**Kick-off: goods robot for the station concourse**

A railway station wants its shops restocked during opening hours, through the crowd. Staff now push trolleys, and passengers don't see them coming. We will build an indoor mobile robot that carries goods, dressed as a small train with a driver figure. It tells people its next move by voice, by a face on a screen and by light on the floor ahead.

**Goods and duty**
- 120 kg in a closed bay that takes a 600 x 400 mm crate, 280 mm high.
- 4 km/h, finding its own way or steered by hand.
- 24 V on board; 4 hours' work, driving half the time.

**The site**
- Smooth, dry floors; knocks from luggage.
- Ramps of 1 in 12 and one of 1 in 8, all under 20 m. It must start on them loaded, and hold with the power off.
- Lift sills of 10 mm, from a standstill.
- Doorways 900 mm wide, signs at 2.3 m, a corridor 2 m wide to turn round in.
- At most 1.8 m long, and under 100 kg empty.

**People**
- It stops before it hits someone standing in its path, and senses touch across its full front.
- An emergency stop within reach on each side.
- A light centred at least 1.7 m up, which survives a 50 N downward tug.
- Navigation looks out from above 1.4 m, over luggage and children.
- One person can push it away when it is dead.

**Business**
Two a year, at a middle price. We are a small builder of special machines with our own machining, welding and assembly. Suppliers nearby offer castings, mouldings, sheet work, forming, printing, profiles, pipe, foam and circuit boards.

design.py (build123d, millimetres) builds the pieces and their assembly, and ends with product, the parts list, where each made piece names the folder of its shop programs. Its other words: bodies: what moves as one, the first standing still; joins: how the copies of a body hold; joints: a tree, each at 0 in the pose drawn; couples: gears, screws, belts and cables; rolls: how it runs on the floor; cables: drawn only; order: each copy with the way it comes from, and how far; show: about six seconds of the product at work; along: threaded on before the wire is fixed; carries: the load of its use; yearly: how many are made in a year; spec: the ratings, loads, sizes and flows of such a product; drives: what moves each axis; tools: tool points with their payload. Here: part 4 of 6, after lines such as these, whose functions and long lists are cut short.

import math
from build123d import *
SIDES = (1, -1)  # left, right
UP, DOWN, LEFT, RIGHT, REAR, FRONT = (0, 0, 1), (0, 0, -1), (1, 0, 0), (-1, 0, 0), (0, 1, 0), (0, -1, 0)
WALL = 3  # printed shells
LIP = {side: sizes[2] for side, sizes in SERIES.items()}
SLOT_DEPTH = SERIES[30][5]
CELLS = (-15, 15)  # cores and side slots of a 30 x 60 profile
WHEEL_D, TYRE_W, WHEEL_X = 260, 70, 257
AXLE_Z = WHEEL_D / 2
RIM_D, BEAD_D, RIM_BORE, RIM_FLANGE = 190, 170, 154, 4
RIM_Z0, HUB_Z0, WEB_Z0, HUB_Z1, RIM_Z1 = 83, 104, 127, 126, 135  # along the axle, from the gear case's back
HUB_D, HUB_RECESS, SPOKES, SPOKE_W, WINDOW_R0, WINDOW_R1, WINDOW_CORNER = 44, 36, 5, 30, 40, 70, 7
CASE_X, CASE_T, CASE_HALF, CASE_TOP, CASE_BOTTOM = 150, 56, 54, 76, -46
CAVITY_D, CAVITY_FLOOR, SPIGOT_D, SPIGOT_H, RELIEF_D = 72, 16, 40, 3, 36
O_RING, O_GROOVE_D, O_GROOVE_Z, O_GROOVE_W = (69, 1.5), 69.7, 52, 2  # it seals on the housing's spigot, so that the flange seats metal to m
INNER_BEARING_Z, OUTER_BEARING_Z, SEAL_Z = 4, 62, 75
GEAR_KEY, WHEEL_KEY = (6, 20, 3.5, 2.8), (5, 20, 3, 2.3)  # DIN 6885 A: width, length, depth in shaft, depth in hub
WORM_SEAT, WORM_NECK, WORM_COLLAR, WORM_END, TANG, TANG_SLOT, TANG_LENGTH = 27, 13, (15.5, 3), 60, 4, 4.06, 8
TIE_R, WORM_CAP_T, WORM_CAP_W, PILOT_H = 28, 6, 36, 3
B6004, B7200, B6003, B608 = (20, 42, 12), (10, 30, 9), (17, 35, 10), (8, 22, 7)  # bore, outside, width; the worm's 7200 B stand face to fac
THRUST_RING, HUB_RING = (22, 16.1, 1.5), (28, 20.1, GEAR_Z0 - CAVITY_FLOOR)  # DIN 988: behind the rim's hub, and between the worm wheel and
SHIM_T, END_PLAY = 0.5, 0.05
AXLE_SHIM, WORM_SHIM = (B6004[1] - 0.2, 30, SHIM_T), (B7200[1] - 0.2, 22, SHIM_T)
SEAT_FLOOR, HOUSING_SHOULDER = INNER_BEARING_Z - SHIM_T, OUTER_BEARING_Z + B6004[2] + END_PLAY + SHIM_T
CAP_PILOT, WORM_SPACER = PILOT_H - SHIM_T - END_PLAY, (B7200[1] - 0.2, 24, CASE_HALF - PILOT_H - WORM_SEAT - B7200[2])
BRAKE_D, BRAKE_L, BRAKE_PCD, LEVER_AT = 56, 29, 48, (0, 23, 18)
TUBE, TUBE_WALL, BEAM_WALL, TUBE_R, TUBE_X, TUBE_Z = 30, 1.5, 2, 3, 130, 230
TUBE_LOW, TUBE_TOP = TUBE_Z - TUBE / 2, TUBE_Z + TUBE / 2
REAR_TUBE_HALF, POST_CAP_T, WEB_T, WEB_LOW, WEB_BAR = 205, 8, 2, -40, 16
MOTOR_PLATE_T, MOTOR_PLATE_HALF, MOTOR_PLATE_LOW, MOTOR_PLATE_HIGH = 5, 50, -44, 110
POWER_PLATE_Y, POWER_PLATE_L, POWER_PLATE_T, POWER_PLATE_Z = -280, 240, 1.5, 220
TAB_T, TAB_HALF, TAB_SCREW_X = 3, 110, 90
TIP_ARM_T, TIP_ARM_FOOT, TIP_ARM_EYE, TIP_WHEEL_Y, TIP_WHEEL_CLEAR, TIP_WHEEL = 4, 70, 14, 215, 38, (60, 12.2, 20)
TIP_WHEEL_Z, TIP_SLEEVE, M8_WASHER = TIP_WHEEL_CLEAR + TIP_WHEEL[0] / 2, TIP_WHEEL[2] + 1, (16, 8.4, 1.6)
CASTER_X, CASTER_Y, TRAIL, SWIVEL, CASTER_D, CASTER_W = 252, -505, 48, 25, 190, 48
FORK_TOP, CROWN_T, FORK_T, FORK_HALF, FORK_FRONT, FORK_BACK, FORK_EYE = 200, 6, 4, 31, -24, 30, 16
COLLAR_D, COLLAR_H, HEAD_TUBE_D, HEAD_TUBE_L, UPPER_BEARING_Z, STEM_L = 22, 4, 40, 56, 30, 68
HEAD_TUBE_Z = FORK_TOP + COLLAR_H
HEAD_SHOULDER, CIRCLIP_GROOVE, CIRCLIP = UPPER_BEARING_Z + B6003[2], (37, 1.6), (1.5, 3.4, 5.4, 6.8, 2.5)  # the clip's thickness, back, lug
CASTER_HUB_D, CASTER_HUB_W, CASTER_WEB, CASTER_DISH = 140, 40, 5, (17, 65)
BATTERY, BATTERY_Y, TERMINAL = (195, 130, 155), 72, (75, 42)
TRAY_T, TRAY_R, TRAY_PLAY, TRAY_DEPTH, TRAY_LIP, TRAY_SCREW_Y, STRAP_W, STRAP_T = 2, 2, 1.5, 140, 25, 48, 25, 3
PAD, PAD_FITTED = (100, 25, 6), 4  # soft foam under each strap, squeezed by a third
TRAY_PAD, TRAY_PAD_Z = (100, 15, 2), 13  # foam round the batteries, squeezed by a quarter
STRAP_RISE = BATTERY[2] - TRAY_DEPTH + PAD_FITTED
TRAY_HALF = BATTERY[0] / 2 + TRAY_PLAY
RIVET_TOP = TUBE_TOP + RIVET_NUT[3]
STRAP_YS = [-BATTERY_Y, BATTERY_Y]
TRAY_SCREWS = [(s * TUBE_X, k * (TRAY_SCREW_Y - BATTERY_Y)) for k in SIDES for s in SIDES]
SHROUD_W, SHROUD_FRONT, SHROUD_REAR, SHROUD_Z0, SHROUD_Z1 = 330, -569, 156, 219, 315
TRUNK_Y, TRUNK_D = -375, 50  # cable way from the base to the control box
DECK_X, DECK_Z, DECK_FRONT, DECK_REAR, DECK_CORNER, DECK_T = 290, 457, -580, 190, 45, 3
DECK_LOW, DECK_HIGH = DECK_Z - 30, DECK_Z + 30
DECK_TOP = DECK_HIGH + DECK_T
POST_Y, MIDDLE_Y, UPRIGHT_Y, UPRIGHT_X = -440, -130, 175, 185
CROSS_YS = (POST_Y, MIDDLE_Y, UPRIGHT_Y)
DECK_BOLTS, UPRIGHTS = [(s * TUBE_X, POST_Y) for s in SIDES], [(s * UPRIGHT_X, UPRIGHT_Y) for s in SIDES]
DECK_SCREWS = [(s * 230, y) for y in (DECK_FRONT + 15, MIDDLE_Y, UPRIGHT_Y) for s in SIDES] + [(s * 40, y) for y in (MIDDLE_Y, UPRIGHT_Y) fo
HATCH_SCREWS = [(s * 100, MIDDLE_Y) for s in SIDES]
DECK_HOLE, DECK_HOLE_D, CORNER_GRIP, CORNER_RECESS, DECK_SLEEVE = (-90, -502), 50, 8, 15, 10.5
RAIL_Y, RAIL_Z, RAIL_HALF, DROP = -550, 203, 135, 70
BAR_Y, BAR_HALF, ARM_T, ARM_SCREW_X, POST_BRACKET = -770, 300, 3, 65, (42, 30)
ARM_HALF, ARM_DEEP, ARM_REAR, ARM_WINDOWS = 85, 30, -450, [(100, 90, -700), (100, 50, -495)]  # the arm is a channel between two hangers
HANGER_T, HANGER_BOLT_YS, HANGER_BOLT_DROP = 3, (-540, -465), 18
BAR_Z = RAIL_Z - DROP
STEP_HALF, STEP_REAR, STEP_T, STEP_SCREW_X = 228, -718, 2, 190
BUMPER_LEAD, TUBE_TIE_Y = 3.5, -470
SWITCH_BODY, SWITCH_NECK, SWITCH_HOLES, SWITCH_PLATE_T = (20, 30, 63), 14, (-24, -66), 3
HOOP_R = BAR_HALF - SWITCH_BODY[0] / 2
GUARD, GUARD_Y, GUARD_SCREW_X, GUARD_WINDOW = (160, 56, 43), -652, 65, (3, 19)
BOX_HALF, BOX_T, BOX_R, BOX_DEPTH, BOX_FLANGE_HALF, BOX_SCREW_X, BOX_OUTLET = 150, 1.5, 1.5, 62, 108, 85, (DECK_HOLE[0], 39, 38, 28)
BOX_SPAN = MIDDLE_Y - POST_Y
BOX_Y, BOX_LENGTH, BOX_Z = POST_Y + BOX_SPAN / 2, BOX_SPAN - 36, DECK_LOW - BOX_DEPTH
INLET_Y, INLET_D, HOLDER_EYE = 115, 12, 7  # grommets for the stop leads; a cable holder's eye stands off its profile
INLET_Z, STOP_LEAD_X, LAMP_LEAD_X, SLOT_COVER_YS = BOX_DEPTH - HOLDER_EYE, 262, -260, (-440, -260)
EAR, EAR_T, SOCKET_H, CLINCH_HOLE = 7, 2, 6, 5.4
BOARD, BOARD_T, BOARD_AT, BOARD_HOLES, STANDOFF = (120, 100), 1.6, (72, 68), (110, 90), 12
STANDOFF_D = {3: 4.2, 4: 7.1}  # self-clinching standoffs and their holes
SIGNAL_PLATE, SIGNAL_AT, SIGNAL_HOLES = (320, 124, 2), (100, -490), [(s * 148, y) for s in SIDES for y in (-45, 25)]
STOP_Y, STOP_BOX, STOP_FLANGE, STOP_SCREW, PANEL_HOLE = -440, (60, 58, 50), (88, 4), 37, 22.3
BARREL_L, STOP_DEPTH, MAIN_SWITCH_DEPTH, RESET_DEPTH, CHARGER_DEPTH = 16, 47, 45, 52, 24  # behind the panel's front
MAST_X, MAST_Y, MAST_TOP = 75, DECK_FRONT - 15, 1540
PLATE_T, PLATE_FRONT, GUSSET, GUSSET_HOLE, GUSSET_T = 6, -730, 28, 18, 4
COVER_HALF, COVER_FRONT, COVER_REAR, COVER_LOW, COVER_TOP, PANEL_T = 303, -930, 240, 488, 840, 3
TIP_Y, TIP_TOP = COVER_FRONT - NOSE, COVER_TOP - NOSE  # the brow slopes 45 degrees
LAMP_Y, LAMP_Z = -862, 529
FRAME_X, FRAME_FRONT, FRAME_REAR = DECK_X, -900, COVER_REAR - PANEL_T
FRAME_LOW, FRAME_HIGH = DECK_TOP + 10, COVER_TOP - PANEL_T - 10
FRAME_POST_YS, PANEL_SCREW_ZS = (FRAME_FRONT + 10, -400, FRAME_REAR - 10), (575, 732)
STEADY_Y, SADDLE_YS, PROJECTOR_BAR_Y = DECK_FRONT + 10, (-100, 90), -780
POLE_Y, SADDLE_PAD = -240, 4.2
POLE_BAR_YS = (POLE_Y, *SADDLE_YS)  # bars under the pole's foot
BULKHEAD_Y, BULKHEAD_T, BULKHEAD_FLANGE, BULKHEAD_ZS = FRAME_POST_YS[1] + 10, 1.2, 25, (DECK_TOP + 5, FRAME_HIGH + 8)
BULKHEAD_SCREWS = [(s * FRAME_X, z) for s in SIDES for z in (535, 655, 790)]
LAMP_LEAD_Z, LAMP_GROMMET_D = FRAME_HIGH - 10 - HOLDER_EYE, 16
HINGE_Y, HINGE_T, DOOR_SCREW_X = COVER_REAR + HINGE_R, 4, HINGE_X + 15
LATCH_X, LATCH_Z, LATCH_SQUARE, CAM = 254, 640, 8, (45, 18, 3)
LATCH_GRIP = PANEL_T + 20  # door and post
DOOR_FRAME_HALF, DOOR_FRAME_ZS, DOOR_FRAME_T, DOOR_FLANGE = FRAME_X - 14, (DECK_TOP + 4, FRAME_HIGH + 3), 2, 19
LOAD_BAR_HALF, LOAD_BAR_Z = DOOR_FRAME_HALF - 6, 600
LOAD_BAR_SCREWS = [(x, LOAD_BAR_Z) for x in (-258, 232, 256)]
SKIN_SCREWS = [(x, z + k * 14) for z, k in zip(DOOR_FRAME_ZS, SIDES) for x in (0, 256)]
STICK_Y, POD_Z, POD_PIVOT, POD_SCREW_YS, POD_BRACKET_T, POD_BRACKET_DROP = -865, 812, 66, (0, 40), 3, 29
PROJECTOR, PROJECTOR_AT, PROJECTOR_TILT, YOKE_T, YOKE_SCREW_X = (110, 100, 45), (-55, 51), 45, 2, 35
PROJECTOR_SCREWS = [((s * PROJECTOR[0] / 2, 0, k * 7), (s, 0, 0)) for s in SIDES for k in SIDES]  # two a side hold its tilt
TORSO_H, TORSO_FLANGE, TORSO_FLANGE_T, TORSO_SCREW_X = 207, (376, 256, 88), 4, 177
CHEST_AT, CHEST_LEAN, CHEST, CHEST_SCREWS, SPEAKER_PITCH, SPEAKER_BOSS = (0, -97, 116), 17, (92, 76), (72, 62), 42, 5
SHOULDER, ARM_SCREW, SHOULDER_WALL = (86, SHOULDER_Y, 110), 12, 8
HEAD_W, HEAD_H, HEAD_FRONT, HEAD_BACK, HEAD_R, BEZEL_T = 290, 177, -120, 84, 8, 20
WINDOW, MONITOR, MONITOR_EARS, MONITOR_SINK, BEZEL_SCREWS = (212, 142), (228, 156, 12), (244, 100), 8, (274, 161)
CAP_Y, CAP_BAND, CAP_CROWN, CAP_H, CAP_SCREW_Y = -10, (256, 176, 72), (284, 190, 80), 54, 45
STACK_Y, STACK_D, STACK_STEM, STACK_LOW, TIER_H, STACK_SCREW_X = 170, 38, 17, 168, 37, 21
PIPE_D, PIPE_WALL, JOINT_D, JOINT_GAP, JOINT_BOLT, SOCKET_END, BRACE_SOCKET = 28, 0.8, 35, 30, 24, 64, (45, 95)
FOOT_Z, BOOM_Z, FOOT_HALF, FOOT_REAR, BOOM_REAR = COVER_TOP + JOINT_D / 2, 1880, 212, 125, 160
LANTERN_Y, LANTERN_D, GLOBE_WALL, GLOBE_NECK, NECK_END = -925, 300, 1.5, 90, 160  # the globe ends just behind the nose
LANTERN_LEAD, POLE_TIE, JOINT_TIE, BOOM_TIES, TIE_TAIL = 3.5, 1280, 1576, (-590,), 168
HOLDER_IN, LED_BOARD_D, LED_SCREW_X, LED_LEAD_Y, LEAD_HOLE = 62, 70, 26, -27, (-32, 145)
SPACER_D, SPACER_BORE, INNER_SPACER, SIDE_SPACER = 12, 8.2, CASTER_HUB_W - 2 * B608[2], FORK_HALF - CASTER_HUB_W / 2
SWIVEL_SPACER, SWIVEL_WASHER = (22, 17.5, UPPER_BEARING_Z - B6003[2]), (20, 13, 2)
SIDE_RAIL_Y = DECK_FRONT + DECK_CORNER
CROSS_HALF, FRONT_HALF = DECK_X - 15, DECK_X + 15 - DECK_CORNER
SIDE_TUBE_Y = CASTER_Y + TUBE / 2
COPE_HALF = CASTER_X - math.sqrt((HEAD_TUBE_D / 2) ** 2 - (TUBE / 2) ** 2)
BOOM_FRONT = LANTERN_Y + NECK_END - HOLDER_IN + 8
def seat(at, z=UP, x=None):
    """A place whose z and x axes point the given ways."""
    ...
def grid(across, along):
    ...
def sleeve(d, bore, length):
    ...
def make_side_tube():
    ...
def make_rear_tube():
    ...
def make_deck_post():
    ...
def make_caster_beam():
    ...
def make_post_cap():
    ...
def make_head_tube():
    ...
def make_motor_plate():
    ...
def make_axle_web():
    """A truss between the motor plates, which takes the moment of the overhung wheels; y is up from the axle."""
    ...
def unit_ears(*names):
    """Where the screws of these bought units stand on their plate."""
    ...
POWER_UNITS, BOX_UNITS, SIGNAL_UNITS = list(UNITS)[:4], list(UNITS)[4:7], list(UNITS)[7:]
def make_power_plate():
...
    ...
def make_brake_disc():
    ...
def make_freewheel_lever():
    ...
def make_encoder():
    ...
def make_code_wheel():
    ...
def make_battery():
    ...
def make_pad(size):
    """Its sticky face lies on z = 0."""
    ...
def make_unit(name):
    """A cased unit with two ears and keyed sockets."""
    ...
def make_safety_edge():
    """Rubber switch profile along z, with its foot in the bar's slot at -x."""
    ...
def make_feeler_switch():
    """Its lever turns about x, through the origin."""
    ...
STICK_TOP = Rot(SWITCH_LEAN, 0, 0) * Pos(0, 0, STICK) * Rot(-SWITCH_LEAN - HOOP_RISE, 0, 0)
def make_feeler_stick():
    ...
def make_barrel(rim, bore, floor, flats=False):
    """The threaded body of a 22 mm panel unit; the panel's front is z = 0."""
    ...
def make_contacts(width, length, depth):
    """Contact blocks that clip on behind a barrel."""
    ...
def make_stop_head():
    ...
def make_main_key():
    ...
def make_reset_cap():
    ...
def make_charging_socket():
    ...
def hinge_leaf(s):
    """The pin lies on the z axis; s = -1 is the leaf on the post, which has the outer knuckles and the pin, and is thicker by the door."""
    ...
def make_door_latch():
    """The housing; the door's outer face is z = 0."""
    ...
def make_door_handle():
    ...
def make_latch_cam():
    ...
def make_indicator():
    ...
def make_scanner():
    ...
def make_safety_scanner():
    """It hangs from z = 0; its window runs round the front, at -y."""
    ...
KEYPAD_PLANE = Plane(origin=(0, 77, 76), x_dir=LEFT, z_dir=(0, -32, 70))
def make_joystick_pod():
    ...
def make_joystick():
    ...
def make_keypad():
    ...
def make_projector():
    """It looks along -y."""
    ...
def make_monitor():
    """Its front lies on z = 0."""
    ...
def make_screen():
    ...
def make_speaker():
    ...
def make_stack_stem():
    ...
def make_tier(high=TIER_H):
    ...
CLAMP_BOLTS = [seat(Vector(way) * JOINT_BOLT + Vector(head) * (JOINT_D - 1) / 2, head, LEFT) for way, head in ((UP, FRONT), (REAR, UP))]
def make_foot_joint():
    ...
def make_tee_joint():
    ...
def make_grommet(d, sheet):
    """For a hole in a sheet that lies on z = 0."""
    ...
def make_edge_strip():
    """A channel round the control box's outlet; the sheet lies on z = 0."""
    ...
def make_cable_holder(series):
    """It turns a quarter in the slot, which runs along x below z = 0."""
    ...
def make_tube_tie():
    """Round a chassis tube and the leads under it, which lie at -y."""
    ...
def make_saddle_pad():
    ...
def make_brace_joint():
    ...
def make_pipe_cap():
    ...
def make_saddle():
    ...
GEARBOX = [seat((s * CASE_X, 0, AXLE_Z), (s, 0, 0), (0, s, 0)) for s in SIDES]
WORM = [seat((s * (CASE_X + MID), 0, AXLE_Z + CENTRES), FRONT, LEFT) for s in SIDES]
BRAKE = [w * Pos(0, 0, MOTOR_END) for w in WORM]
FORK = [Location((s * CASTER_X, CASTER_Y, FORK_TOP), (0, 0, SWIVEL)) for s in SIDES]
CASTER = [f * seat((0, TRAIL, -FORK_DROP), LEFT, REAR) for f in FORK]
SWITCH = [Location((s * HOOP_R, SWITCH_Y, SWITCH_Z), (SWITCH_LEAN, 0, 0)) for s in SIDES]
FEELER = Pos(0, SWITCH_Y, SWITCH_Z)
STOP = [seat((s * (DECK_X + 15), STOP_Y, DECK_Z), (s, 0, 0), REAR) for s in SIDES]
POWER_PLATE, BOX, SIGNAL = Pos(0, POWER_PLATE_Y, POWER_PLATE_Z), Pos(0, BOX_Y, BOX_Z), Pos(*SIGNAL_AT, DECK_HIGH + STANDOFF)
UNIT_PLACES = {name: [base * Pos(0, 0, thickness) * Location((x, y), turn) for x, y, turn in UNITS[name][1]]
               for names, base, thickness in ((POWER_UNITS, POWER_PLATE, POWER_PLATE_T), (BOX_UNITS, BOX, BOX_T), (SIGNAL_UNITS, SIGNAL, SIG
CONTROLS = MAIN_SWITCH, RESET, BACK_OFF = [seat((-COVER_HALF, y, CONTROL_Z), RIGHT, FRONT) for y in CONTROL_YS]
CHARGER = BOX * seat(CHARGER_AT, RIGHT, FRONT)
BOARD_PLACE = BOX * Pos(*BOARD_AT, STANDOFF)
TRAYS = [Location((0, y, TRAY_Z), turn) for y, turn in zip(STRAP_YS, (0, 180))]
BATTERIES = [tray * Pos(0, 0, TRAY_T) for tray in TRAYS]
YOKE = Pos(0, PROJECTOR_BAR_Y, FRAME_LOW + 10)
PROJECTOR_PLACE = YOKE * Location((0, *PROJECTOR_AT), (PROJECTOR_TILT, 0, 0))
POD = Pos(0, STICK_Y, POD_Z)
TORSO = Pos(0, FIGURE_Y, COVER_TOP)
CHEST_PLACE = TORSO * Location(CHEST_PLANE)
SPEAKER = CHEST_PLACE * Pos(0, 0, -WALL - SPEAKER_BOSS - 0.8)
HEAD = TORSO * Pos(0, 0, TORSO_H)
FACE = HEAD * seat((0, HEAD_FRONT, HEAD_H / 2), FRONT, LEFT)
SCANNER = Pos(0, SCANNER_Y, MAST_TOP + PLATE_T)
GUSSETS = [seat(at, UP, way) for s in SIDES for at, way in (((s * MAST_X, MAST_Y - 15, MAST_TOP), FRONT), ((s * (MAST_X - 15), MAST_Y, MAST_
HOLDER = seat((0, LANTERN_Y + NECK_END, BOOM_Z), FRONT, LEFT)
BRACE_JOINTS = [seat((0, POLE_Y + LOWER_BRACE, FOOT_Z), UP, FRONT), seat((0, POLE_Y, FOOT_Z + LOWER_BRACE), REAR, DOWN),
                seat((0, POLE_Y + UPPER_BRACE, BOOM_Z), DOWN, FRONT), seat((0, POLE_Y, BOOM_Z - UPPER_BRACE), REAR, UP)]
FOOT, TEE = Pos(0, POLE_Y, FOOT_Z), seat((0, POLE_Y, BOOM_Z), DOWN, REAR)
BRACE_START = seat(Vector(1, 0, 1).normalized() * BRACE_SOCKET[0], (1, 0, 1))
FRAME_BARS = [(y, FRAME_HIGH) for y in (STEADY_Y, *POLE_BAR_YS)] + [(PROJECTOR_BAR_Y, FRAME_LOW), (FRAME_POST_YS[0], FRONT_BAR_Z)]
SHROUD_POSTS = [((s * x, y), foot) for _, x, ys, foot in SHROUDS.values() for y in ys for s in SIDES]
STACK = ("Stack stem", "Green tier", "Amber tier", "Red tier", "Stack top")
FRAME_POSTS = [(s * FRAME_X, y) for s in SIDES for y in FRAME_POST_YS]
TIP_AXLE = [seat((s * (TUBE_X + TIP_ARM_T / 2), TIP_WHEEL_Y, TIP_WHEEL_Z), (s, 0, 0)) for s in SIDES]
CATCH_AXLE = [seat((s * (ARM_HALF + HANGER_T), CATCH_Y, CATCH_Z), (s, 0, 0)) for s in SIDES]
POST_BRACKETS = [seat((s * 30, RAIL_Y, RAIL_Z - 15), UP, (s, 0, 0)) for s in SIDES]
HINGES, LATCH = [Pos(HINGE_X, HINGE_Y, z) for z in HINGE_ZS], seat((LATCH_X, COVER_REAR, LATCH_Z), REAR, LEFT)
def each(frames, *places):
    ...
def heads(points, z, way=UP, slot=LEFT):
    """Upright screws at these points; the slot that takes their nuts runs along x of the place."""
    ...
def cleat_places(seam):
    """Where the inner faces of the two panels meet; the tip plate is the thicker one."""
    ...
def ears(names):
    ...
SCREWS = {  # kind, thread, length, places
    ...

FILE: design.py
    "Cross rail screw": ("ISO7380", 8, 20, [seat((s * (CROSS_HALF + LIP[30]), y, DECK_Z + c), (s, 0, 0)) for y in CROSS_YS for s in SIDES for c in CELLS]),
    "Corner screw": ("ISO7380", 8, 25, [seat((s * DECK_X, SIDE_RAIL_Y - CORNER_GRIP, DECK_Z + c), FRONT) for s in SIDES for c in CELLS]
                     + [seat((s * (FRONT_HALF + CORNER_GRIP), DECK_FRONT + 15, DECK_Z + c), (s, 0, 0)) for s in SIDES for c in CELLS]),
    "Deck screw": ("ISO10642", 4, 10, heads(DECK_SCREWS, DECK_TOP)),
    "Hatch screw": ("ISO10642", 4, 10, heads(HATCH_SCREWS, DECK_TOP)),
    "Deck bolt": ("ISO7380", 8, 80, heads(DECK_BOLTS, DECK_TOP)),
    "Box screw": ("ISO7380", 6, 8, heads([(x, BOX_Y + y) for x, y in grid(2 * BOX_SCREW_X, BOX_SPAN)], DECK_LOW - BOX_T, DOWN)),
    "Box unit screw": ("ISO4762", 4, 8, ears(BOX_UNITS)),
    "Board screw": ("ISO4762", 3, 6, each([BOARD_PLACE], *heads(grid(*BOARD_HOLES), BOARD_T))),
    "Signal plate screw": ("ISO4762", 4, 8, each([SIGNAL], *heads(SIGNAL_HOLES, SIGNAL_PLATE[2]))),
    "Signal unit screw": ("ISO4762", 4, 8, ears(SIGNAL_UNITS)),
    "Stop box screw": ("ISO7380", 5, 10, each(STOP, *heads([(s * STOP_SCREW, s * CELLS[1]) for s in SIDES], STOP_FLANGE[1]))),
    "Mast bolt": ("flange", 6, 35, [seat((s * MAST_X, MAST_Y - 15, DECK_Z + c), FRONT, LEFT) for s in SIDES for c in CELLS]),
    "Steady bolt": ("ISO4762", 5, 25, [seat((s * MAST_X, MAST_Y - 15 + SLOT_DEPTH, FRAME_HIGH), FRONT, LEFT) for s in SIDES]),
    "Mast top screw": ("ISO4762", 8, 20, heads([(s * MAST_X, MAST_Y) for s in SIDES], MAST_TOP + PLATE_T)),
    "Gusset screw": ("ISO7380", 6, 10, each(GUSSETS, seat((GUSSET_T, 0, -GUSSET_HOLE), LEFT, UP))),
    "Gusset top screw": ("ISO7380", 6, 10, heads(GUSSET_SCREWS, MAST_TOP - GUSSET_T, DOWN)),
    "Scanner screw": ("ISO4762", 5, 12, heads(SCANNER_SCREWS, MAST_TOP, DOWN)),
    "Hood screw": ("TAPPING", 4.2, 19, heads(HOOD_SCREWS, MAST_TOP, DOWN)),
    "Post screw": ("ISO7380", 5, 12, [seat((x, y, z + k * (LIP[20] - 10)), (0, 0, k)) for x, y in FRAME_POSTS for z, k in ((FRAME_HIGH, 1), (FRAME_LOW, -1))]),
    "Bar screw": ("ISO7380", 5, 12, [seat((s * (FRAME_X - 10 + LIP[20]), y, z), (s, 0, 0)) for y, z in FRAME_BARS for s in SIDES]),
    "Frame screw": ("ISO7380", 5, 30, heads(FRAME_SCREWS, FRAME_LOW + 10, slot=REAR)),
    "Yoke screw": ("ISO7380", 4, 6, each([YOKE], *heads([(s * YOKE_SCREW_X, 0) for s in SIDES], YOKE_T))),
    "Projector screw": ("ISO4762", 5, 10, each([PROJECTOR_PLACE], *[seat(at, way) * Pos(0, 0, YOKE_T) for at, way in PROJECTOR_SCREWS])),
    "Bracket screw": ("ISO7380", 6, 10, [seat((s * MAST_X, MAST_Y - 15 - POD_BRACKET_T, POD_Z - POD_BRACKET_DROP), FRONT, UP) for s in SIDES]),
    "Pod screw": ("ISO4762", 5, 10, each([POD], *heads([(0, y) for y in POD_SCREW_YS], -POD_BRACKET_T, DOWN))),
    "Top screw": ("ISO7380", 4, 8, heads(TOP_SCREWS, COVER_TOP, slot=REAR)),
    "Side screw": ("ISO7380", 4, 8, [seat((s * COVER_HALF, y, z), (s, 0, 0), UP) for s in SIDES for y in FRAME_POST_YS for z in PANEL_SCREW_ZS]),
    "Rear screw": ("ISO7380", 4, 12, [seat((-FRAME_X, COVER_REAR + HINGE_T, z), REAR, UP) for z in HINGE_SCREW_ZS]),
    "Door screw": ("ISO7380", 4, 16, [seat((DOOR_SCREW_X, COVER_REAR + HINGE_T, z), REAR) for z in HINGE_SCREW_ZS]),
    "Skin screw": ("ISO7380", 4, 12, [seat((x, COVER_REAR, z), REAR) for x, z in SKIN_SCREWS]),
    "Load bar screw": ("ISO7380", 4, 10, [seat((x, COVER_REAR, z), REAR, LEFT) for x, z in LOAD_BAR_SCREWS]),
    "Bulkhead screw": ("ISO7380", 4, 6, [seat((x, BULKHEAD_Y + BULKHEAD_T, z), REAR, UP) for x, z in BULKHEAD_SCREWS]),
    "Cam screw": ("flange", 5, 8, [LATCH * seat((0, 0, -LATCH_GRIP - CAM[2]), DOWN)]),
    "Torso screw": ("ISO7380", 4, 12, heads(TORSO_SCREWS, COVER_TOP + TORSO_FLANGE_T)),
    "Arm screw": ("TAPPING", 4.2, 19, each([TORSO], *[seat(at, REAR) for at in ARM_SCREWS])),
    "Speaker screw": ("TAPPING", 2.9, 6.5, each([SPEAKER], *heads(grid(SPEAKER_PITCH, SPEAKER_PITCH), 0, DOWN))),
    "Chest screw": ("TAPPING", 2.9, 13, each([CHEST_PLACE], *heads(grid(*CHEST_SCREWS), 0))),
    "Neck screw": ("TAPPING", 3.5, 13, each([TORSO], *[seat(at, way) for at, way in NECK_SCREWS])),
    "Cap screw": ("TAPPING", 3.5, 16, each([HEAD], *heads(CAP_SCREWS, HEAD_H - WALL, DOWN))),
    "Monitor screw": ("TAPPING", 2.9, 9.5, each([FACE], *heads(grid(*MONITOR_EARS), 6 - MONITOR_SINK - MONITOR[2] - EAR_T, DOWN))),
    "Bezel screw": ("ISO4762", 3, 25, each([FACE], *heads(grid(*BEZEL_SCREWS), -3))),
    "Head screw": ("TAPPING", 2.9, 9.5, each([HEAD], *heads(HEAD_SCREWS, HEAD_H))),
    "Stack screw": ("ISO7380", 4, 12, heads(STACK_SCREWS, COVER_TOP + WALL)),
    "Joint bolt": ("ISO4762", 6, 30, each([FOOT], *CLAMP_BOLTS) + each([TEE], CLAMP_BOLTS[0])),
    "Saddle screw": ("ISO7380", 4, 10, heads(SADDLE_SCREWS, COVER_TOP + 2)),
    "Lantern board screw": ("TAPPING", 2.9, 9.5, each([HOLDER], *heads([(s * LED_SCREW_X, 0) for s in SIDES], HOLDER_IN + BOARD_T))),
    "Globe screw": ("TAPPING", 2.9, 9.5, each([HOLDER], *[seat((x * GLOBE_NECK / 2, y * GLOBE_NECK / 2, GLOBE_SCREW_IN), (x, y, 0)) for x, y in GLOBE_SCREWS])),
}
SLOT_NUTS = {  # the screw, the profile's series, and what lies between the head and the profile
    "Bumper rail nut": ("Bumper rail screw", 30, TAB_T), "Bumper bar nut": ("Bumper bar screw", 30, ARM_T), "Bumper plate nut": ("Bumper plate screw", 30, STEP_T),
    "Deck nut": ("Deck screw", 30, DECK_T), "Hatch nut": ("Hatch screw", 30, DECK_T), "Post bracket nut": ("Post bracket screw", 30, GUSSET_T), "Box nut": ("Box screw", 30, BOX_T),
    "Stop box nut": ("Stop box screw", 30, STOP_FLANGE[1]), "Mast nut": ("Mast bolt", 30, 30), "Steady nut": ("Steady bolt", 20, 30 - SLOT_DEPTH),
    "Gusset nut": ("Gusset screw", 30, GUSSET_T), "Frame nut": ("Frame screw", 30, 20 + DECK_T), "Yoke nut": ("Yoke screw", 20, YOKE_T),
    "Bracket nut": ("Bracket screw", 30, POD_BRACKET_T), "Top nut": ("Top screw", 20, PANEL_T), "Side nut": ("Side screw", 20, PANEL_T),
    "Rear nut": ("Rear screw", 20, PANEL_T + HINGE_T), "Torso nut": ("Torso screw", 20, PANEL_T + TORSO_FLANGE_T), "Saddle nut": ("Saddle screw", 20, PANEL_T + 2),
    "Load bar nut": ("Load bar screw", 20, PANEL_T + DOOR_FRAME_T), "Bulkhead nut": ("Bulkhead screw", 20, BULKHEAD_T),
}
AT = {
    "Side tube": [seat((s * TUBE_X, SIDE_TUBE_Y, TUBE_Z), REAR, RIGHT) for s in SIDES],

    "Caster beam": [seat((-COPE_HALF, CASTER_Y, TUBE_Z), LEFT, REAR)],
    "Rear tube": [seat((-REAR_TUBE_HALF, UPRIGHT_Y, TUBE_Z), LEFT, REAR)],
    "Deck post": [Pos(x, y, TUBE_TOP) for x, y in DECK_BOLTS],
    "Post cap": [Pos(x, y, DECK_LOW - POST_CAP_T) for x, y in DECK_BOLTS],
    "Head tube": [Pos(s * CASTER_X, CASTER_Y, HEAD_TUBE_Z) for s in SIDES],
    "Motor plate": each(GEARBOX, Pos(0, 0, -MOTOR_PLATE_T)),
    "Axle web": [seat((0, WEB_T / 2, AXLE_Z), FRONT, LEFT)],
    "Power plate": [POWER_PLATE],
    "Bumper tab": [Pos(0, RAIL_Y, RAIL_Z + 15)],
    "Bumper hanger": [seat((x, 0, 0), LEFT, REAR) for x in (ARM_HALF, -ARM_HALF - HANGER_T)],
    "Hanger nut": each(SCREWS["Hanger bolt"][3], seat((0, 0, -HANGER_T - ARM_T), DOWN)),
    "Tip arm": [seat((s * TUBE_X - TIP_ARM_T / 2, 0, 0), LEFT, REAR) for s in SIDES],
    "Tip sleeve": TIP_AXLE + CATCH_AXLE,
    "Tip wheel": each(TIP_AXLE, Pos(0, 0, (TIP_SLEEVE - TIP_WHEEL[2]) / 2)),
    "Catch wheel": each(CATCH_AXLE, Pos(0, 0, (TIP_SLEEVE - TIP_WHEEL[2]) / 2)),
    "Tip washer": each(TIP_AXLE + CATCH_AXLE, Pos(0, 0, TIP_SLEEVE)),
    "Tip nut": each(TIP_AXLE, seat((0, 0, -TIP_ARM_T), DOWN)) + each(CATCH_AXLE, seat((0, 0, -HANGER_T), DOWN)),
    "Battery tray": TRAYS,
    "Tray pad": each(TRAYS, *[seat((s * TRAY_HALF, 0, TRAY_PAD_Z), (s, 0, 0), REAR) for s in SIDES],
                     *[seat((0, k * (BATTERY[1] / 2 + TRAY_PLAY), TRAY_PAD_Z), (0, k, 0), LEFT) for k in SIDES]),
    "Battery": BATTERIES,
    "Battery strap": [Pos(0, y, RIVET_TOP + TRAY_T) for y in STRAP_YS],
    "Battery pad": [Pos(0, y, RIVET_TOP + TRAY_T + STRAP_RISE) for y in STRAP_YS],
    "Rivet nut": heads([at for at, _ in SHROUD_POSTS] + TRAY_SCREWS, TUBE_TOP),
    "Shroud spacer": [Pos(*at, z) for at, z in SHROUD_POSTS],
    "Power unit nut": each(ears(POWER_UNITS), seat((0, 0, -EAR_T - POWER_PLATE_T), DOWN)),
    **dict.fromkeys(("Gear case", "Axle housing", "Axle", "Worm wheel", "Rim", "Fender"), GEARBOX),
    **dict.fromkeys(("Worm", "Motor", "Armature"), WORM),
    **dict.fromkeys(("Brake", "Brake disc", "Brake cap"), BRAKE),
    **dict.fromkeys(("Encoder", "Code wheel"), each(BRAKE, Pos(0, 0, BRAKE_L))),
    **dict.fromkeys(("Axle inner ring", "Axle outer ring"), each(GEARBOX, Pos(0, 0, INNER_BEARING_Z), Pos(0, 0, OUTER_BEARING_Z))),
    **dict.fromkeys(("Worm inner ring", "Worm outer ring"), each(WORM, Pos(0, 0, WORM_SEAT), Pos(0, 0, -WORM_SEAT - B7200[2]))),
    "Housing seal": each(GEARBOX, Pos(0, 0, O_GROOVE_Z + O_GROOVE_W / 2)),
    "Hub ring": each(GEARBOX, Pos(0, 0, CAVITY_FLOOR)),
    "Axle shim": each(GEARBOX, Pos(0, 0, SEAT_FLOOR), Pos(0, 0, HOUSING_SHOULDER - SHIM_T)),
    "Worm spacer": each(WORM, Pos(0, 0, WORM_SEAT + B7200[2]), Pos(0, 0, PILOT_H - CASE_HALF)),
    "Worm shim": each(WORM, Pos(0, 0, CAP_PILOT - CASE_HALF)),
    "Shaft seal": each(GEARBOX, seat((0, 0, SEAL_Z + 7), DOWN)),
    **{name: each(GEARBOX, seat((d / 2 - key[2], 0, z), LEFT, UP)) for name, (key, d, z) in zip(("Gear key", "Wheel key"), AXLE_KEYWAYS)},
    "Brake key": each(BRAKE, seat((2.8, 0, 5), LEFT, UP)),
    "Freewheel lever": each(BRAKE, Pos(*LEVER_AT)),
    "Worm cap": each(WORM, Pos(0, 0, -CASE_HALF)),
    "Tyre": each(GEARBOX, Pos(0, 0, WHEEL_X - CASE_X)),
    "Rim ring": each(GEARBOX, Pos(0, 0, RIM_Z0 - RIM_FLANGE)),
    "Thrust ring": each(GEARBOX, Pos(0, 0, HUB_Z0 - THRUST_RING[2])),
    "Wheel washer": each(GEARBOX, Pos(0, 0, HUB_Z1)),
    "Wheel nut": each(GEARBOX, Pos(0, 0, HUB_Z1 + 2.5)),
    "Hub cap": each(GEARBOX, Pos(0, 0, RIM_Z1)),
    **dict.fromkeys(("Fork crown", "Caster stem"), each(FORK, Pos(0, 0, -CROWN_T))),
    "Fork leg": each(FORK, *[seat((x, 0, 0), LEFT, REAR) for x in (FORK_HALF, -FORK_HALF - FORK_T)]),
    **dict.fromkeys(("Swivel inner ring", "Swivel outer ring"), each(FORK, Pos(0, 0, COLLAR_H), Pos(0, 0, COLLAR_H + UPPER_BEARING_Z))),
    "Swivel spacer": each(FORK, Pos(0, 0, COLLAR_H + B6003[2])),
    "Swivel circlip": [Pos(s * CASTER_X, CASTER_Y, HEAD_TUBE_Z + UPPER_BEARING_Z - CIRCLIP[0]) for s in SIDES],
    "Swivel washer": each(FORK, Pos(0, 0, COLLAR_H + UPPER_BEARING_Z + B6003[2])),
    "Swivel nut": each(FORK, Pos(0, 0, COLLAR_H + UPPER_BEARING_Z + B6003[2] + SWIVEL_WASHER[2])),
    "Dust cap": each(FORK, Pos(0, 0, COLLAR_H + HEAD_TUBE_L)),
    **dict.fromkeys(("Caster hub", "Caster tyre"), CASTER),
    **dict.fromkeys(("Caster inner ring", "Caster outer ring"), each(CASTER, Pos(0, 0, INNER_SPACER / 2), Pos(0, 0, -CASTER_HUB_W / 2))),
    "Inner spacer": each(CASTER, Pos(0, 0, -INNER_SPACER / 2)),
    "Side spacer": each(CASTER, Pos(0, 0, CASTER_HUB_W / 2), Pos(0, 0, -FORK_HALF)),
    "Caster nut": each(CASTER, seat((0, 0, -FORK_HALF - FORK_T), DOWN)),
    **dict.fromkeys(("Front shroud", "Middle shroud", "Battery lid"), [Pos(0, 0, SHROUD_Z0)]),
    **UNIT_PLACES,
    "Bumper rail": [seat((-RAIL_HALF, RAIL_Y, RAIL_Z), LEFT, REAR)],
    "Bumper post": [seat((0, RAIL_Y, BAR_Z - 15), UP, REAR)],
    "Post bracket": POST_BRACKETS,
    "Bumper arm": [Pos(0, 0, BAR_Z - 15)],
    "Safety scanner": [Pos(0, GUARD_Y, BAR_Z - 15 - ARM_T)],
    "Bumper bar": [seat((-BAR_HALF, BAR_Y, BAR_Z), LEFT, REAR)],
    "Bumper plate": [Pos(0, BAR_Y, BAR_Z + 15)],
    "Safety edge": [seat((0, BAR_Y - 15, BAR_Z), LEFT, FRONT)],
    "Switch plate": [seat((x, BAR_Y, BAR_Z), LEFT, REAR) for x in (BAR_HALF, -BAR_HALF - SWITCH_PLATE_T)],
    "Feeler switch": SWITCH,
    "Switch nut": each(SCREWS["Switch screw"][3], seat((0, 0, -SWITCH_PLATE_T - SWITCH_BODY[0]), DOWN)),
    "Feeler stick": [FEELER * Pos(s * HOOP_R, 0, 0) for s in SIDES],
    "Feeler hoop": [FEELER * STICK_TOP],
    "Upright": [Pos(x, y, TUBE_TOP) for x, y in UPRIGHTS],
    "Deck side rail": [seat((s * DECK_X, SIDE_RAIL_Y, DECK_Z), REAR, RIGHT) for s in SIDES],
    "Deck cross rail": [seat((-CROSS_HALF, y, DECK_Z), LEFT, REAR) for y in CROSS_YS],
    "Deck front rail": [seat((-FRONT_HALF, DECK_FRONT + 15, DECK_Z), LEFT, REAR)],
    "Deck corner": [Location((s * FRONT_HALF, SIDE_RAIL_Y, DECK_Z), turn) for s, turn in zip(SIDES, (270, 180))],
    "End cap": [seat((s * DECK_X, DECK_REAR, DECK_Z), REAR, RIGHT) for s in SIDES],
    **dict.fromkeys(("Deck plate", "Deck hatch"), [Pos(0, 0, DECK_HIGH)]),
    "Control box": [BOX],
    "Clinch nut": each([BOX], *heads(unit_ears(*BOX_UNITS), 0, DOWN)) + each([SIGNAL], *heads(unit_ears(*SIGNAL_UNITS), 0, DOWN)),
    "Board standoff": each([BOX], *heads(BOARD_POSTS, 0)),
    "Interface board": [BOARD_PLACE],
    "Signal standoff": heads(SIGNAL_POSTS, DECK_HIGH),
    "Signal plate": [SIGNAL],
    **dict.fromkeys(("Main switch", "Main key", "Main contacts"), [MAIN_SWITCH]),
    **dict.fromkeys(("Reset button", "Reset cap", "Reset contacts"), [RESET]),
    **dict.fromkeys(("Backoff button", "Backoff cap", "Backoff contacts"), [BACK_OFF]),
    "Charging socket": [CHARGER],
    "Panel nut": each(CONTROLS, seat((0, 0, -PANEL_T), DOWN)) + [CHARGER * seat((0, 0, -BOX_T), DOWN)],
    "Inlet grommet": [BOX * seat((s * (BOX_HALF - BOX_T), INLET_Y, INLET_Z), (s, 0, 0)) for s in SIDES],
    "Edge strip": [BOX * seat((BOX_OUTLET[0], BOX_T - BOX_LENGTH / 2, BOX_OUTLET[1]), FRONT, LEFT)],
    "Slot cover": heads([(s * DECK_X, sum(SLOT_COVER_YS) / 2) for s in SIDES], DECK_LOW, DOWN, REAR),
    "Frame cable holder": heads([(LAMP_LEAD_X, y) for y in POLE_BAR_YS], FRAME_HIGH - 10, DOWN),
    "Deck cable holder": heads([(STOP_LEAD_X, y) for y in CROSS_YS[1:]], DECK_LOW, DOWN),
    "Tube tie": [seat((s * TUBE_X, TUBE_TIE_Y, TUBE_Z), FRONT, LEFT) for s in SIDES],
    "Saddle pad": [Pos(0, y, COVER_TOP) for y in SADDLE_YS],
    "Stop box": STOP,
    **dict.fromkeys(("Stop button", "Stop head", "Stop contacts"), each(STOP, Pos(0, 0, STOP_BOX[2]))),
    "Stop nut": each(STOP, seat((0, 0, STOP_BOX[2] - WALL), DOWN)),
    "Gland": each(STOP, seat((-STOP_BOX[0] / 2, 0, STOP_BOX[2] / 2), RIGHT)),
    "Gland nut": each(STOP, seat((WALL - STOP_BOX[0] / 2, 0, STOP_BOX[2] / 2), LEFT)),
    "Mast post": [Pos(s * MAST_X, MAST_Y, DECK_LOW) for s in SIDES],
    "Gusset": GUSSETS,
    "Scanner plate": [Pos(0, 0, MAST_TOP)],
    **dict.fromkeys(("Scanner", "Scanner hood"), [SCANNER]),
    "Lower frame rail": [seat((s * FRAME_X, FRAME_FRONT, FRAME_LOW), REAR, RIGHT) for s in SIDES],
    "Upper frame rail": [seat((s * FRAME_X, FRAME_FRONT, FRAME_HIGH), REAR, RIGHT) for s in SIDES],
    "Frame post": [Pos(x, y, FRAME_LOW + 10) for x, y in FRAME_POSTS],
    "Frame bar": [seat((10 - FRAME_X, y, z), LEFT, REAR) for y, z in FRAME_BARS],
    "Bulkhead": [seat((0, BULKHEAD_Y + BULKHEAD_T, 0), FRONT, LEFT)],
    "Bulkhead grommet": [seat((LAMP_LEAD_X, BULKHEAD_Y, LAMP_LEAD_Z), REAR)],
    "Projector yoke": [YOKE],
    "Projector": [PROJECTOR_PLACE],
    "Joystick bracket": [Pos(0, MAST_Y - 15, POD_Z)],
    "Joystick pod": [POD],
    "Joystick": [POD * Pos(0, 0, POD_PIVOT + 6)],
    "Keypad": [POD * Location(KEYPAD_PLANE)],
    "Top panel": [seat((0, 0, COVER_TOP), DOWN, RIGHT)],
    **{f"{hand} side panel": [seat((s * COVER_HALF, COVER_FRONT, COVER_LOW), (-s, 0, 0), (0, -s, 0))] for hand, s in zip(("Left", "Right"), SIDES)},
    **{f"{hand} cheek": [seat((s * COVER_HALF, COVER_FRONT, COVER_LOW), -CHEEK_OUT[s], CHEEK_OUT[s].cross(Vector(UP)))] for hand, s in zip(("Left", "Right"), SIDES)},
    "Brow": [seat((0, COVER_FRONT, COVER_TOP), -BROW_OUT, RIGHT)],
    "Tip plate": [seat((0, TIP_Y, COVER_LOW), REAR, RIGHT)],
    "Rear panel": [seat((0, COVER_REAR, COVER_LOW), FRONT, LEFT)],
    **dict.fromkeys(("Post leaf", "Door leaf"), HINGES),
    "Door frame": [seat((0, FRAME_REAR, COVER_LOW), FRONT, LEFT)],
    "Load bar": [seat((-LOAD_BAR_HALF, FRAME_REAR - DOOR_FRAME_T - 10, LOAD_BAR_Z), LEFT, REAR)],
    "Door nut": [seat((at.position.X, FRAME_REAR - DOOR_FRAME_T, at.position.Z), FRONT) for name in ("Door screw", "Skin screw") for at in SCREWS[name][3]],
    **dict.fromkeys(("Door latch", "Door handle"), [LATCH]),
    "Latch nut": [LATCH * seat((0, 0, -PANEL_T - DOOR_FRAME_T), DOWN)],
    "Latch cam": [LATCH * Pos(0, 0, -LATCH_GRIP)],
    "Nose cushion": [seat((0, TIP_Y, COVER_LOW), FRONT, LEFT)],
    **{f"{seam.capitalize()} cleat": cleat_places(seam) for seam in SEAMS},
    "Indicator": [seat((s * COVER_HALF, LAMP_Y, LAMP_Z), (s, 0, 0)) for s in SIDES],
    "Indicator nut": [seat((s * (COVER_HALF - PANEL_T), LAMP_Y, LAMP_Z), (-s, 0, 0)) for s in SIDES],
    "Torso": [TORSO],
    "Chest panel": [CHEST_PLACE],
    "Speaker": [SPEAKER],
    **{f"{hand} arm": [TORSO * Pos(s * SHOULDER[0], *SHOULDER[1:])] for hand, s in zip(("Left", "Right"), SIDES)},
    "Head": [HEAD],
    "Insert": each([FACE], *heads(grid(*BEZEL_SCREWS), -BEZEL_T)),
    "Bezel": [FACE],
    **dict.fromkeys(("Monitor", "Screen"), [FACE * Pos(0, 0, -MONITOR_SINK)]),
    "Cap": [HEAD * Pos(0, CAP_Y, HEAD_H)],
    "Stack stem": [Pos(0, STACK_Y, COVER_TOP)],
    **{name: [Pos(0, STACK_Y, COVER_TOP + STACK_LOW + k * TIER_H)] for k, name in enumerate(STACK[1:])},
    "Stack nut": heads(STACK_SCREWS, COVER_TOP - PANEL_T, DOWN),
    "Foot joint": [FOOT],
    "Cross foot": [seat((-FOOT_HALF, POLE_Y, FOOT_Z), LEFT)],
    "Rear foot": [seat((0, POLE_Y + JOINT_GAP, FOOT_Z), REAR)],
    "Pole": [Pos(0, POLE_Y, FOOT_Z + JOINT_GAP)],
    "Tee joint": [TEE],
    "Boom": [seat((0, BOOM_FRONT, BOOM_Z), REAR)],
    "Brace joint": BRACE_JOINTS,
    "Lower brace": [BRACE_JOINTS[0] * BRACE_START],
    "Upper brace": [BRACE_JOINTS[2] * BRACE_START],
    "Foot cap": [seat((s * FOOT_HALF, POLE_Y, FOOT_Z), (s, 0, 0)) for s in SIDES],
    "Pipe cap": [seat((0, FOOT_REAR, FOOT_Z), REAR), seat((0, BOOM_REAR, BOOM_Z), REAR)],
    "Saddle": [Pos(0, y, COVER_TOP) for y in SADDLE_YS],
    "Cable tie": [seat((0, POLE_Y, POLE_TIE), UP, FRONT)] + [seat((0, y, BOOM_Z), REAR, DOWN) for y in BOOM_TIES],
    "Joint tie": [seat((0, POLE_Y, JOINT_TIE), UP, FRONT)],
    "Holder tie": [seat((0, LANTERN_Y + NECK_END + 8, BOOM_Z), REAR, DOWN)],
    "Grommet": [Pos(*DECK_HOLE, DECK_HIGH)],
    "Trunk grommet": [Pos(0, TRUNK_Y, BOX_Z)],
    "Lantern holder": [HOLDER],
    "Lantern board": [HOLDER * Pos(0, 0, HOLDER_IN)],
    "Globe": [HOLDER * Pos(0, 0, NECK_END)],
    "Deck sleeve": heads(DECK_BOLTS, DECK_LOW),
    **{name: screw[3] for name, screw in SCREWS.items()},
    **{name: each(SCREWS[screw][3], Pos(0, 0, -grip - LIP[series])) for name, (screw, series, grip) in SLOT_NUTS.items()},
}


def copies(name, piece):
    return [place * piece for place in AT[name]]


def screws(name):
    kind, d, length, _ = SCREWS[name]
    return copies(name, make_sunk_screw(d, length) if kind == "ISO10642" else make_screw(kind, d, length))


def slot_nuts(name):
    screw, series, _ = SLOT_NUTS[name]
    return copies(name, make_sprung_nut(series, SCREWS[screw][1]))


if __name__ == "__main__":
    assembly = Compound(children=[
        *copies("Side tube", make_side_tube()),  # Side tube
        *copies("Caster beam", make_caster_beam()),  # Caster beam
        *copies("Rear tube", make_rear_tube()),  # Rear tube
        *copies("Deck post", make_deck_post()),  # Deck post
        *copies("Post cap", make_post_cap()),  # Post cap
        *copies("Head tube", make_head_tube()),  # Head tube
        *copies("Motor plate", make_motor_plate()),  # Motor plate
        *copies("Axle web", make_axle_web()),  # Axle web
        *copies("Power plate", make_power_plate()),  # Power plate
        *copies("Bumper tab", make_bumper_tab()),  # Bumper tab
        *copies("Bumper hanger", make_bumper_hanger()),  # Bumper hanger
        *copies("Hanger nut", make_nut(8, *NUTS[8])),  # Hanger nut
        *copies("Tip arm", make_tip_arm()),  # Tip arm
        *copies("Tip sleeve", make_tip_sleeve()),  # Tip sleeve
        *copies("Tip wheel", make_tip_wheel()),  # Tip wheel
        *copies("Catch wheel", make_tip_wheel()),  # Catch wheel
        *copies("Tip washer", sleeve(*M8_WASHER)),  # Tip washer
        *copies("Tip nut", make_nut(8, *NUTS[8])),  # Tip nut
        *copies("Battery tray", make_battery_tray()),  # Battery tray
        *copies("Tray pad", make_pad(TRAY_PAD)),  # Tray pad
        *copies("Battery", make_battery()),  # Battery
        *copies("Battery strap", make_battery_strap()),  # Battery strap
        *copies("Battery pad", make_pad(PAD)),  # Battery pad
        *copies("Rivet nut", make_rivet_nut()),  # Rivet nut
        *copies("Shroud spacer", make_shroud_spacer()),  # Shroud spacer
        *copies("Power unit nut", make_nut(4, *NUTS[4])),  # Power unit nut
        *copies("Gear case", make_gear_case()),  # Gear case
        *copies("Axle housing", make_axle_housing()),  # Axle housing
        *copies("Axle", make_axle()),  # Axle
        *copies("Worm wheel", make_worm_wheel()),  # Worm wheel
        *copies("Rim", make_rim()),  # Rim
        *copies("Fender", make_fender()),  # Fender
        *copies("Worm", make_worm()),  # Worm
        *copies("Motor", make_motor()),  # Motor
        *copies("Armature", make_armature()),  # Armature
        *copies("Brake", make_brake()),  # Brake
        *copies("Brake disc", make_brake_disc()),  # Brake disc
        *copies("Brake cap", make_brake_cap()),  # Brake cap
        *copies("Encoder", make_encoder()),  # Encoder
        *copies("Code wheel", make_code_wheel()),  # Code wheel
        *copies("Axle inner ring", make_ring(B6004, True)),  # Axle inner ring
        *copies("Axle outer ring", make_ring(B6004, False)),  # Axle outer ring
        *copies("Worm inner ring", make_ring(B7200, True)),  # Worm inner ring
        *copies("Worm outer ring", make_ring(B7200, False)),  # Worm outer ring
        *copies("Housing seal", make_o_ring()),  # Housing seal
        *copies("Hub ring", sleeve(*HUB_RING)),  # Hub ring
        *copies("Axle shim", sleeve(*AXLE_SHIM)),  # Axle shim
        *copies("Worm spacer", make_worm_spacer()),  # Worm spacer
        *copies("Worm shim", sleeve(*WORM_SHIM)),  # Worm shim
        *copies("Shaft seal", make_shaft_seal()),  # Shaft seal
        *copies("Gear key", make_key(*GEAR_KEY[:2])),  # Gear key
        *copies("Wheel key", make_key(*WHEEL_KEY[:2])),  # Wheel key
        *copies("Brake key", make_key(2, 8)),  # Brake key
        *copies("Freewheel lever", make_freewheel_lever()),  # Freewheel lever
        *copies("Worm cap", make_worm_cap()),  # Worm cap
        *copies("Tyre", make_tyre()),  # Tyre
        *copies("Rim ring", make_rim_ring()),  # Rim ring
        *copies("Thrust ring", sleeve(*THRUST_RING)),  # Thrust ring
        *copies("Wheel washer", sleeve(24, 13, 2.5)),  # Wheel washer
        *copies("Wheel nut", make_nut(12, *NUTS[12])),  # Wheel nut
        *copies("Hub cap", make_plug(HUB_RECESS, HUB_D, 13)),  # Hub cap
        *copies("Fork crown", make_fork_crown()),  # Fork crown
        *copies("Caster stem", make_caster_stem()),  # Caster stem
        *copies("Fork leg", make_fork_leg()),  # Fork leg
        *copies("Swivel inner ring", make_ring(B6003, True)),  # Swivel inner ring
        *copies("Swivel outer ring", make_ring(B6003, False)),  # Swivel outer ring
        *copies("Swivel spacer", make_swivel_spacer()),  # Swivel spacer
        *copies("Swivel circlip", make_circlip()),  # Swivel circlip
        *copies("Swivel washer", sleeve(*SWIVEL_WASHER)),  # Swivel washer
        *copies("Swivel nut", make_nut(12, *NUTS[12])),  # Swivel nut
        *copies("Dust cap", make_plug(B6003[1], HEAD_TUBE_D, 5)),  # Dust cap
        *copies("Caster hub", make_caster_hub()),  # Caster hub
        *copies("Caster tyre", make_caster_tyre()),  # Caster tyre
        *copies("Caster inner ring", make_ring(B608, True)),  # Caster inner ring
        *copies("Caster outer ring", make_ring(B608, False)),  # Caster outer ring
        *copies("Inner spacer", make_inner_spacer()),  # Inner spacer
        *copies("Side spacer", make_side_spacer()),  # Side spacer
        *copies("Caster nut", make_nut(8, *NUTS[8])),  # Caster nut
        *copies("Front shroud", make_front_shroud()),  # Front shroud
        *copies("Battery lid", make_battery_lid()),  # Battery lid
        *copies("Middle shroud", make_middle_shroud()),  # Middle shroud
        *copies("Power module", make_unit("Power module")),  # Power module
        *copies("Breaker", make_unit("Breaker")),  # Breaker
        *copies("Contactor", make_unit("Contactor")),  # Contactor
        *copies("Brake relay", make_unit("Brake relay")),  # Brake relay
        *copies("Navigation computer", make_unit("Navigation computer")),  # Navigation computer
        *copies("Safety relay", make_unit("Safety relay")),  # Safety relay
        *copies("Main converter", make_unit("Main converter")),  # Main converter
        *copies("Signal converter", make_unit("Signal converter")),  # Signal converter
        *copies("Signal computer", make_unit("Signal computer")),  # Signal computer
        *copies("Amplifier", make_unit("Amplifier")),  # Amplifier
        *copies("Bumper rail", make_bumper_rail()),  # Bumper rail
        *copies("Bumper post", make_bumper_post()),  # Bumper post
        *copies("Post bracket", make_gusset(*POST_BRACKET)),  # Post bracket
        *copies("Bumper arm", make_bumper_arm()),  # Bumper arm
        *copies("Safety scanner", make_safety_scanner()),  # Safety scanner
        *copies("Bumper bar", make_bumper_bar()),  # Bumper bar
        *copies("Bumper plate", make_bumper_plate()),  # Bumper plate
        *copies("Safety edge", make_safety_edge()),  # Safety edge
        *copies("Switch plate", make_switch_plate()),  # Switch plate
        *copies("Feeler switch", make_feeler_switch()),  # Feeler switch
        *copies("Switch nut", make_nut(4, *NUTS[4])),  # Switch nut
        *copies("Feeler stick", make_feeler_stick()),  # Feeler stick
        *copies("Feeler hoop", make_feeler_hoop()),  # Feeler hoop
        *copies("Upright", make_upright()),  # Upright
        *copies("Deck side rail", make_deck_side_rail()),  # Deck side rail
        *copies("Deck cross rail", make_deck_cross_rail()),  # Deck cross rail
        *copies("Deck front rail", make_deck_front_rail()),  # Deck front rail
        *copies("Deck corner", make_deck_corner()),  # Deck corner
        *copies("End cap", make_end_cap()),  # End cap
        *copies("Deck plate", make_deck_plate()),  # Deck plate
        *copies("Deck hatch", make_deck_hatch()),  # Deck hatch
        *copies("Control box", make_control_box()),  # Control box
        *copies("Clinch nut", make_clinch_nut()),  # Clinch nut

        *copies("Board standoff", sleeve(STANDOFF_D[3], 3, STANDOFF)),  # Board standoff
        *copies("Interface board", make_interface_board()),  # Interface board
        *copies("Signal standoff", sleeve(STANDOFF_D[4], 4, STANDOFF)),  # Signal standoff
        *copies("Signal plate", make_signal_plate()),  # Signal plate
        *copies("Main switch", make_barrel(9, 19.2, 0.9, True)),  # Main switch
        *copies("Main key", make_main_key()),  # Main key
        *copies("Main contacts", make_contacts(20, 40, MAIN_SWITCH_DEPTH)),  # Main contacts
        *copies("Reset button", make_barrel(11, 22.7, 1)),  # Reset button
        *copies("Reset cap", make_reset_cap()),  # Reset cap
        *copies("Reset contacts", make_contacts(20, 40, RESET_DEPTH)),  # Reset contacts
        *copies("Backoff button", make_barrel(11, 22.7, 1)),  # Backoff button
        *copies("Backoff cap", make_reset_cap()),  # Backoff cap
        *copies("Backoff contacts", make_contacts(20, 40, RESET_DEPTH)),  # Backoff contacts
        *copies("Charging socket", make_charging_socket()),  # Charging socket
        *copies("Panel nut", sleeve(29, 22, 5)),  # Panel nut
        *copies("Inlet grommet", make_grommet(INLET_D, BOX_T)),  # Inlet grommet
        *copies("Edge strip", make_edge_strip()),  # Edge strip
        *copies("Slot cover", make_slot_cover()),  # Slot cover
        *copies("Frame cable holder", make_cable_holder(20)),  # Frame cable holder
        *copies("Deck cable holder", make_cable_holder(30)),  # Deck cable holder
        *copies("Tube tie", make_tube_tie()),  # Tube tie
        *copies("Saddle pad", make_saddle_pad()),  # Saddle pad
        *copies("Stop box", make_stop_box()),  # Stop box
        *copies("Stop button", make_barrel(11, 18.2, -2)),  # Stop button
        *copies("Stop head", make_stop_head()),  # Stop head
        *copies("Stop contacts", make_contacts(20, 38, STOP_DEPTH)),  # Stop contacts
        *copies("Stop nut", sleeve(29, 22, 6)),  # Stop nut
        *copies("Gland", make_gland()),  # Gland
        *copies("Gland nut", make_nut(12, 15, 4.5)),  # Gland nut
        *copies("Mast post", make_mast_post()),  # Mast post
        *copies("Gusset", make_gusset()),  # Gusset
        *copies("Scanner plate", make_scanner_plate()),  # Scanner plate
        *copies("Scanner", make_scanner()),  # Scanner
        *copies("Scanner hood", make_scanner_hood()),  # Scanner hood
        *copies("Lower frame rail", make_lower_frame_rail()),  # Lower frame rail
        *copies("Upper frame rail", make_upper_frame_rail()),  # Upper frame rail
        *copies("Frame post", make_frame_post()),  # Frame post
        *copies("Frame bar", make_frame_bar()),  # Frame bar
        *copies("Bulkhead", make_bulkhead()),  # Bulkhead
        *copies("Bulkhead grommet", make_grommet(LAMP_GROMMET_D, BULKHEAD_T)),  # Bulkhead grommet
        *copies("Projector yoke", make_projector_yoke()),  # Projector yoke
        *copies("Projector", make_projector()),  # Projector
        *copies("Joystick bracket", make_joystick_bracket()),  # Joystick bracket
        *copies("Joystick pod", make_joystick_pod()),  # Joystick pod
        *copies("Joystick", make_joystick()),  # Joystick
        *copies("Keypad", make_keypad()),  # Keypad
        *copies("Top panel", make_top_panel()),  # Top panel
        *copies("Left side panel", make_left_side_panel()),  # Left side panel
        *copies("Right side panel", make_right_side_panel()),  # Right side panel
        *copies("Left cheek", make_left_cheek()),  # Left cheek
        *copies("Right cheek", make_right_cheek()),  # Right cheek
        *copies("Brow", make_brow()),  # Brow
        *copies("Tip plate", make_tip_plate()),  # Tip plate
        *copies("Rear panel", make_rear_panel()),  # Rear panel
        *copies("Door frame", make_door_frame()),  # Door frame
        *copies("Load bar", make_load_bar()),  # Load bar
        *copies("Post leaf", hinge_leaf(-1)),  # Post leaf
        *copies("Door leaf", hinge_leaf(1)),  # Door leaf
        *copies("Door nut", make_nut(4, *NUTS[4])),  # Door nut
        *copies("Door latch", make_door_latch()),  # Door latch
        *copies("Door handle", make_door_handle()),  # Door handle
        *copies("Latch nut", sleeve(29, 22, 5)),  # Latch nut
        *copies("Latch cam", make_latch_cam()),  # Latch cam
        *copies("Nose cushion", make_nose_cushion()),  # Nose cushion
        *copies("Side cleat", make_side_cleat()),  # Side cleat
        *copies("Brow cleat", make_brow_cleat()),  # Brow cleat
        *copies("Hip cleat", make_hip_cleat()),  # Hip cleat
        *copies("Tip cleat", make_tip_cleat()),  # Tip cleat
        *copies("Crest cleat", make_crest_cleat()),  # Crest cleat
        *copies("Indicator", make_indicator()),  # Indicator
        *copies("Indicator nut", sleeve(29, 22, 5)),  # Indicator nut
        *copies("Torso", make_torso()),  # Torso
        *copies("Chest panel", make_chest_panel()),  # Chest panel
        *copies("Speaker", make_speaker()),  # Speaker
        *copies("Left arm", make_left_arm()),  # Left arm
        *copies("Right arm", make_right_arm()),  # Right arm
        *copies("Head", make_head()),  # Head
        *copies("Insert", make_insert()),  # Insert
        *copies("Bezel", make_bezel()),  # Bezel
        *copies("Monitor", make_monitor()),  # Monitor
        *copies("Screen", make_screen()),  # Screen
        *copies("Cap", make_cap()),  # Cap
        *copies("Stack stem", make_stack_stem()),  # Stack stem
        *copies("Green tier", make_tier()),  # Green tier
        *copies("Amber tier", make_tier()),  # Amber tier
        *copies("Red tier", make_tier()),  # Red tier
        *copies("Stack top", make_tier(9)),  # Stack top
        *copies("Stack nut", make_nut(4, *NUTS[4])),  # Stack nut
        *copies("Foot joint", make_foot_joint()),  # Foot joint
        *copies("Cross foot", make_cross_foot()),  # Cross foot
        *copies("Rear foot", make_rear_foot()),  # Rear foot
        *copies("Pole", make_pole()),  # Pole
        *copies("Tee joint", make_tee_joint()),  # Tee joint
        *copies("Boom", make_boom()),  # Boom
        *copies("Brace joint", make_brace_joint()),  # Brace joint
        *copies("Lower brace", make_lower_brace()),  # Lower brace
        *copies("Upper brace", make_upper_brace()),  # Upper brace
        *copies("Foot cap", make_pipe_cap()),  # Foot cap
        *copies("Pipe cap", make_pipe_cap()),  # Pipe cap
        *copies("Saddle", make_saddle()),  # Saddle
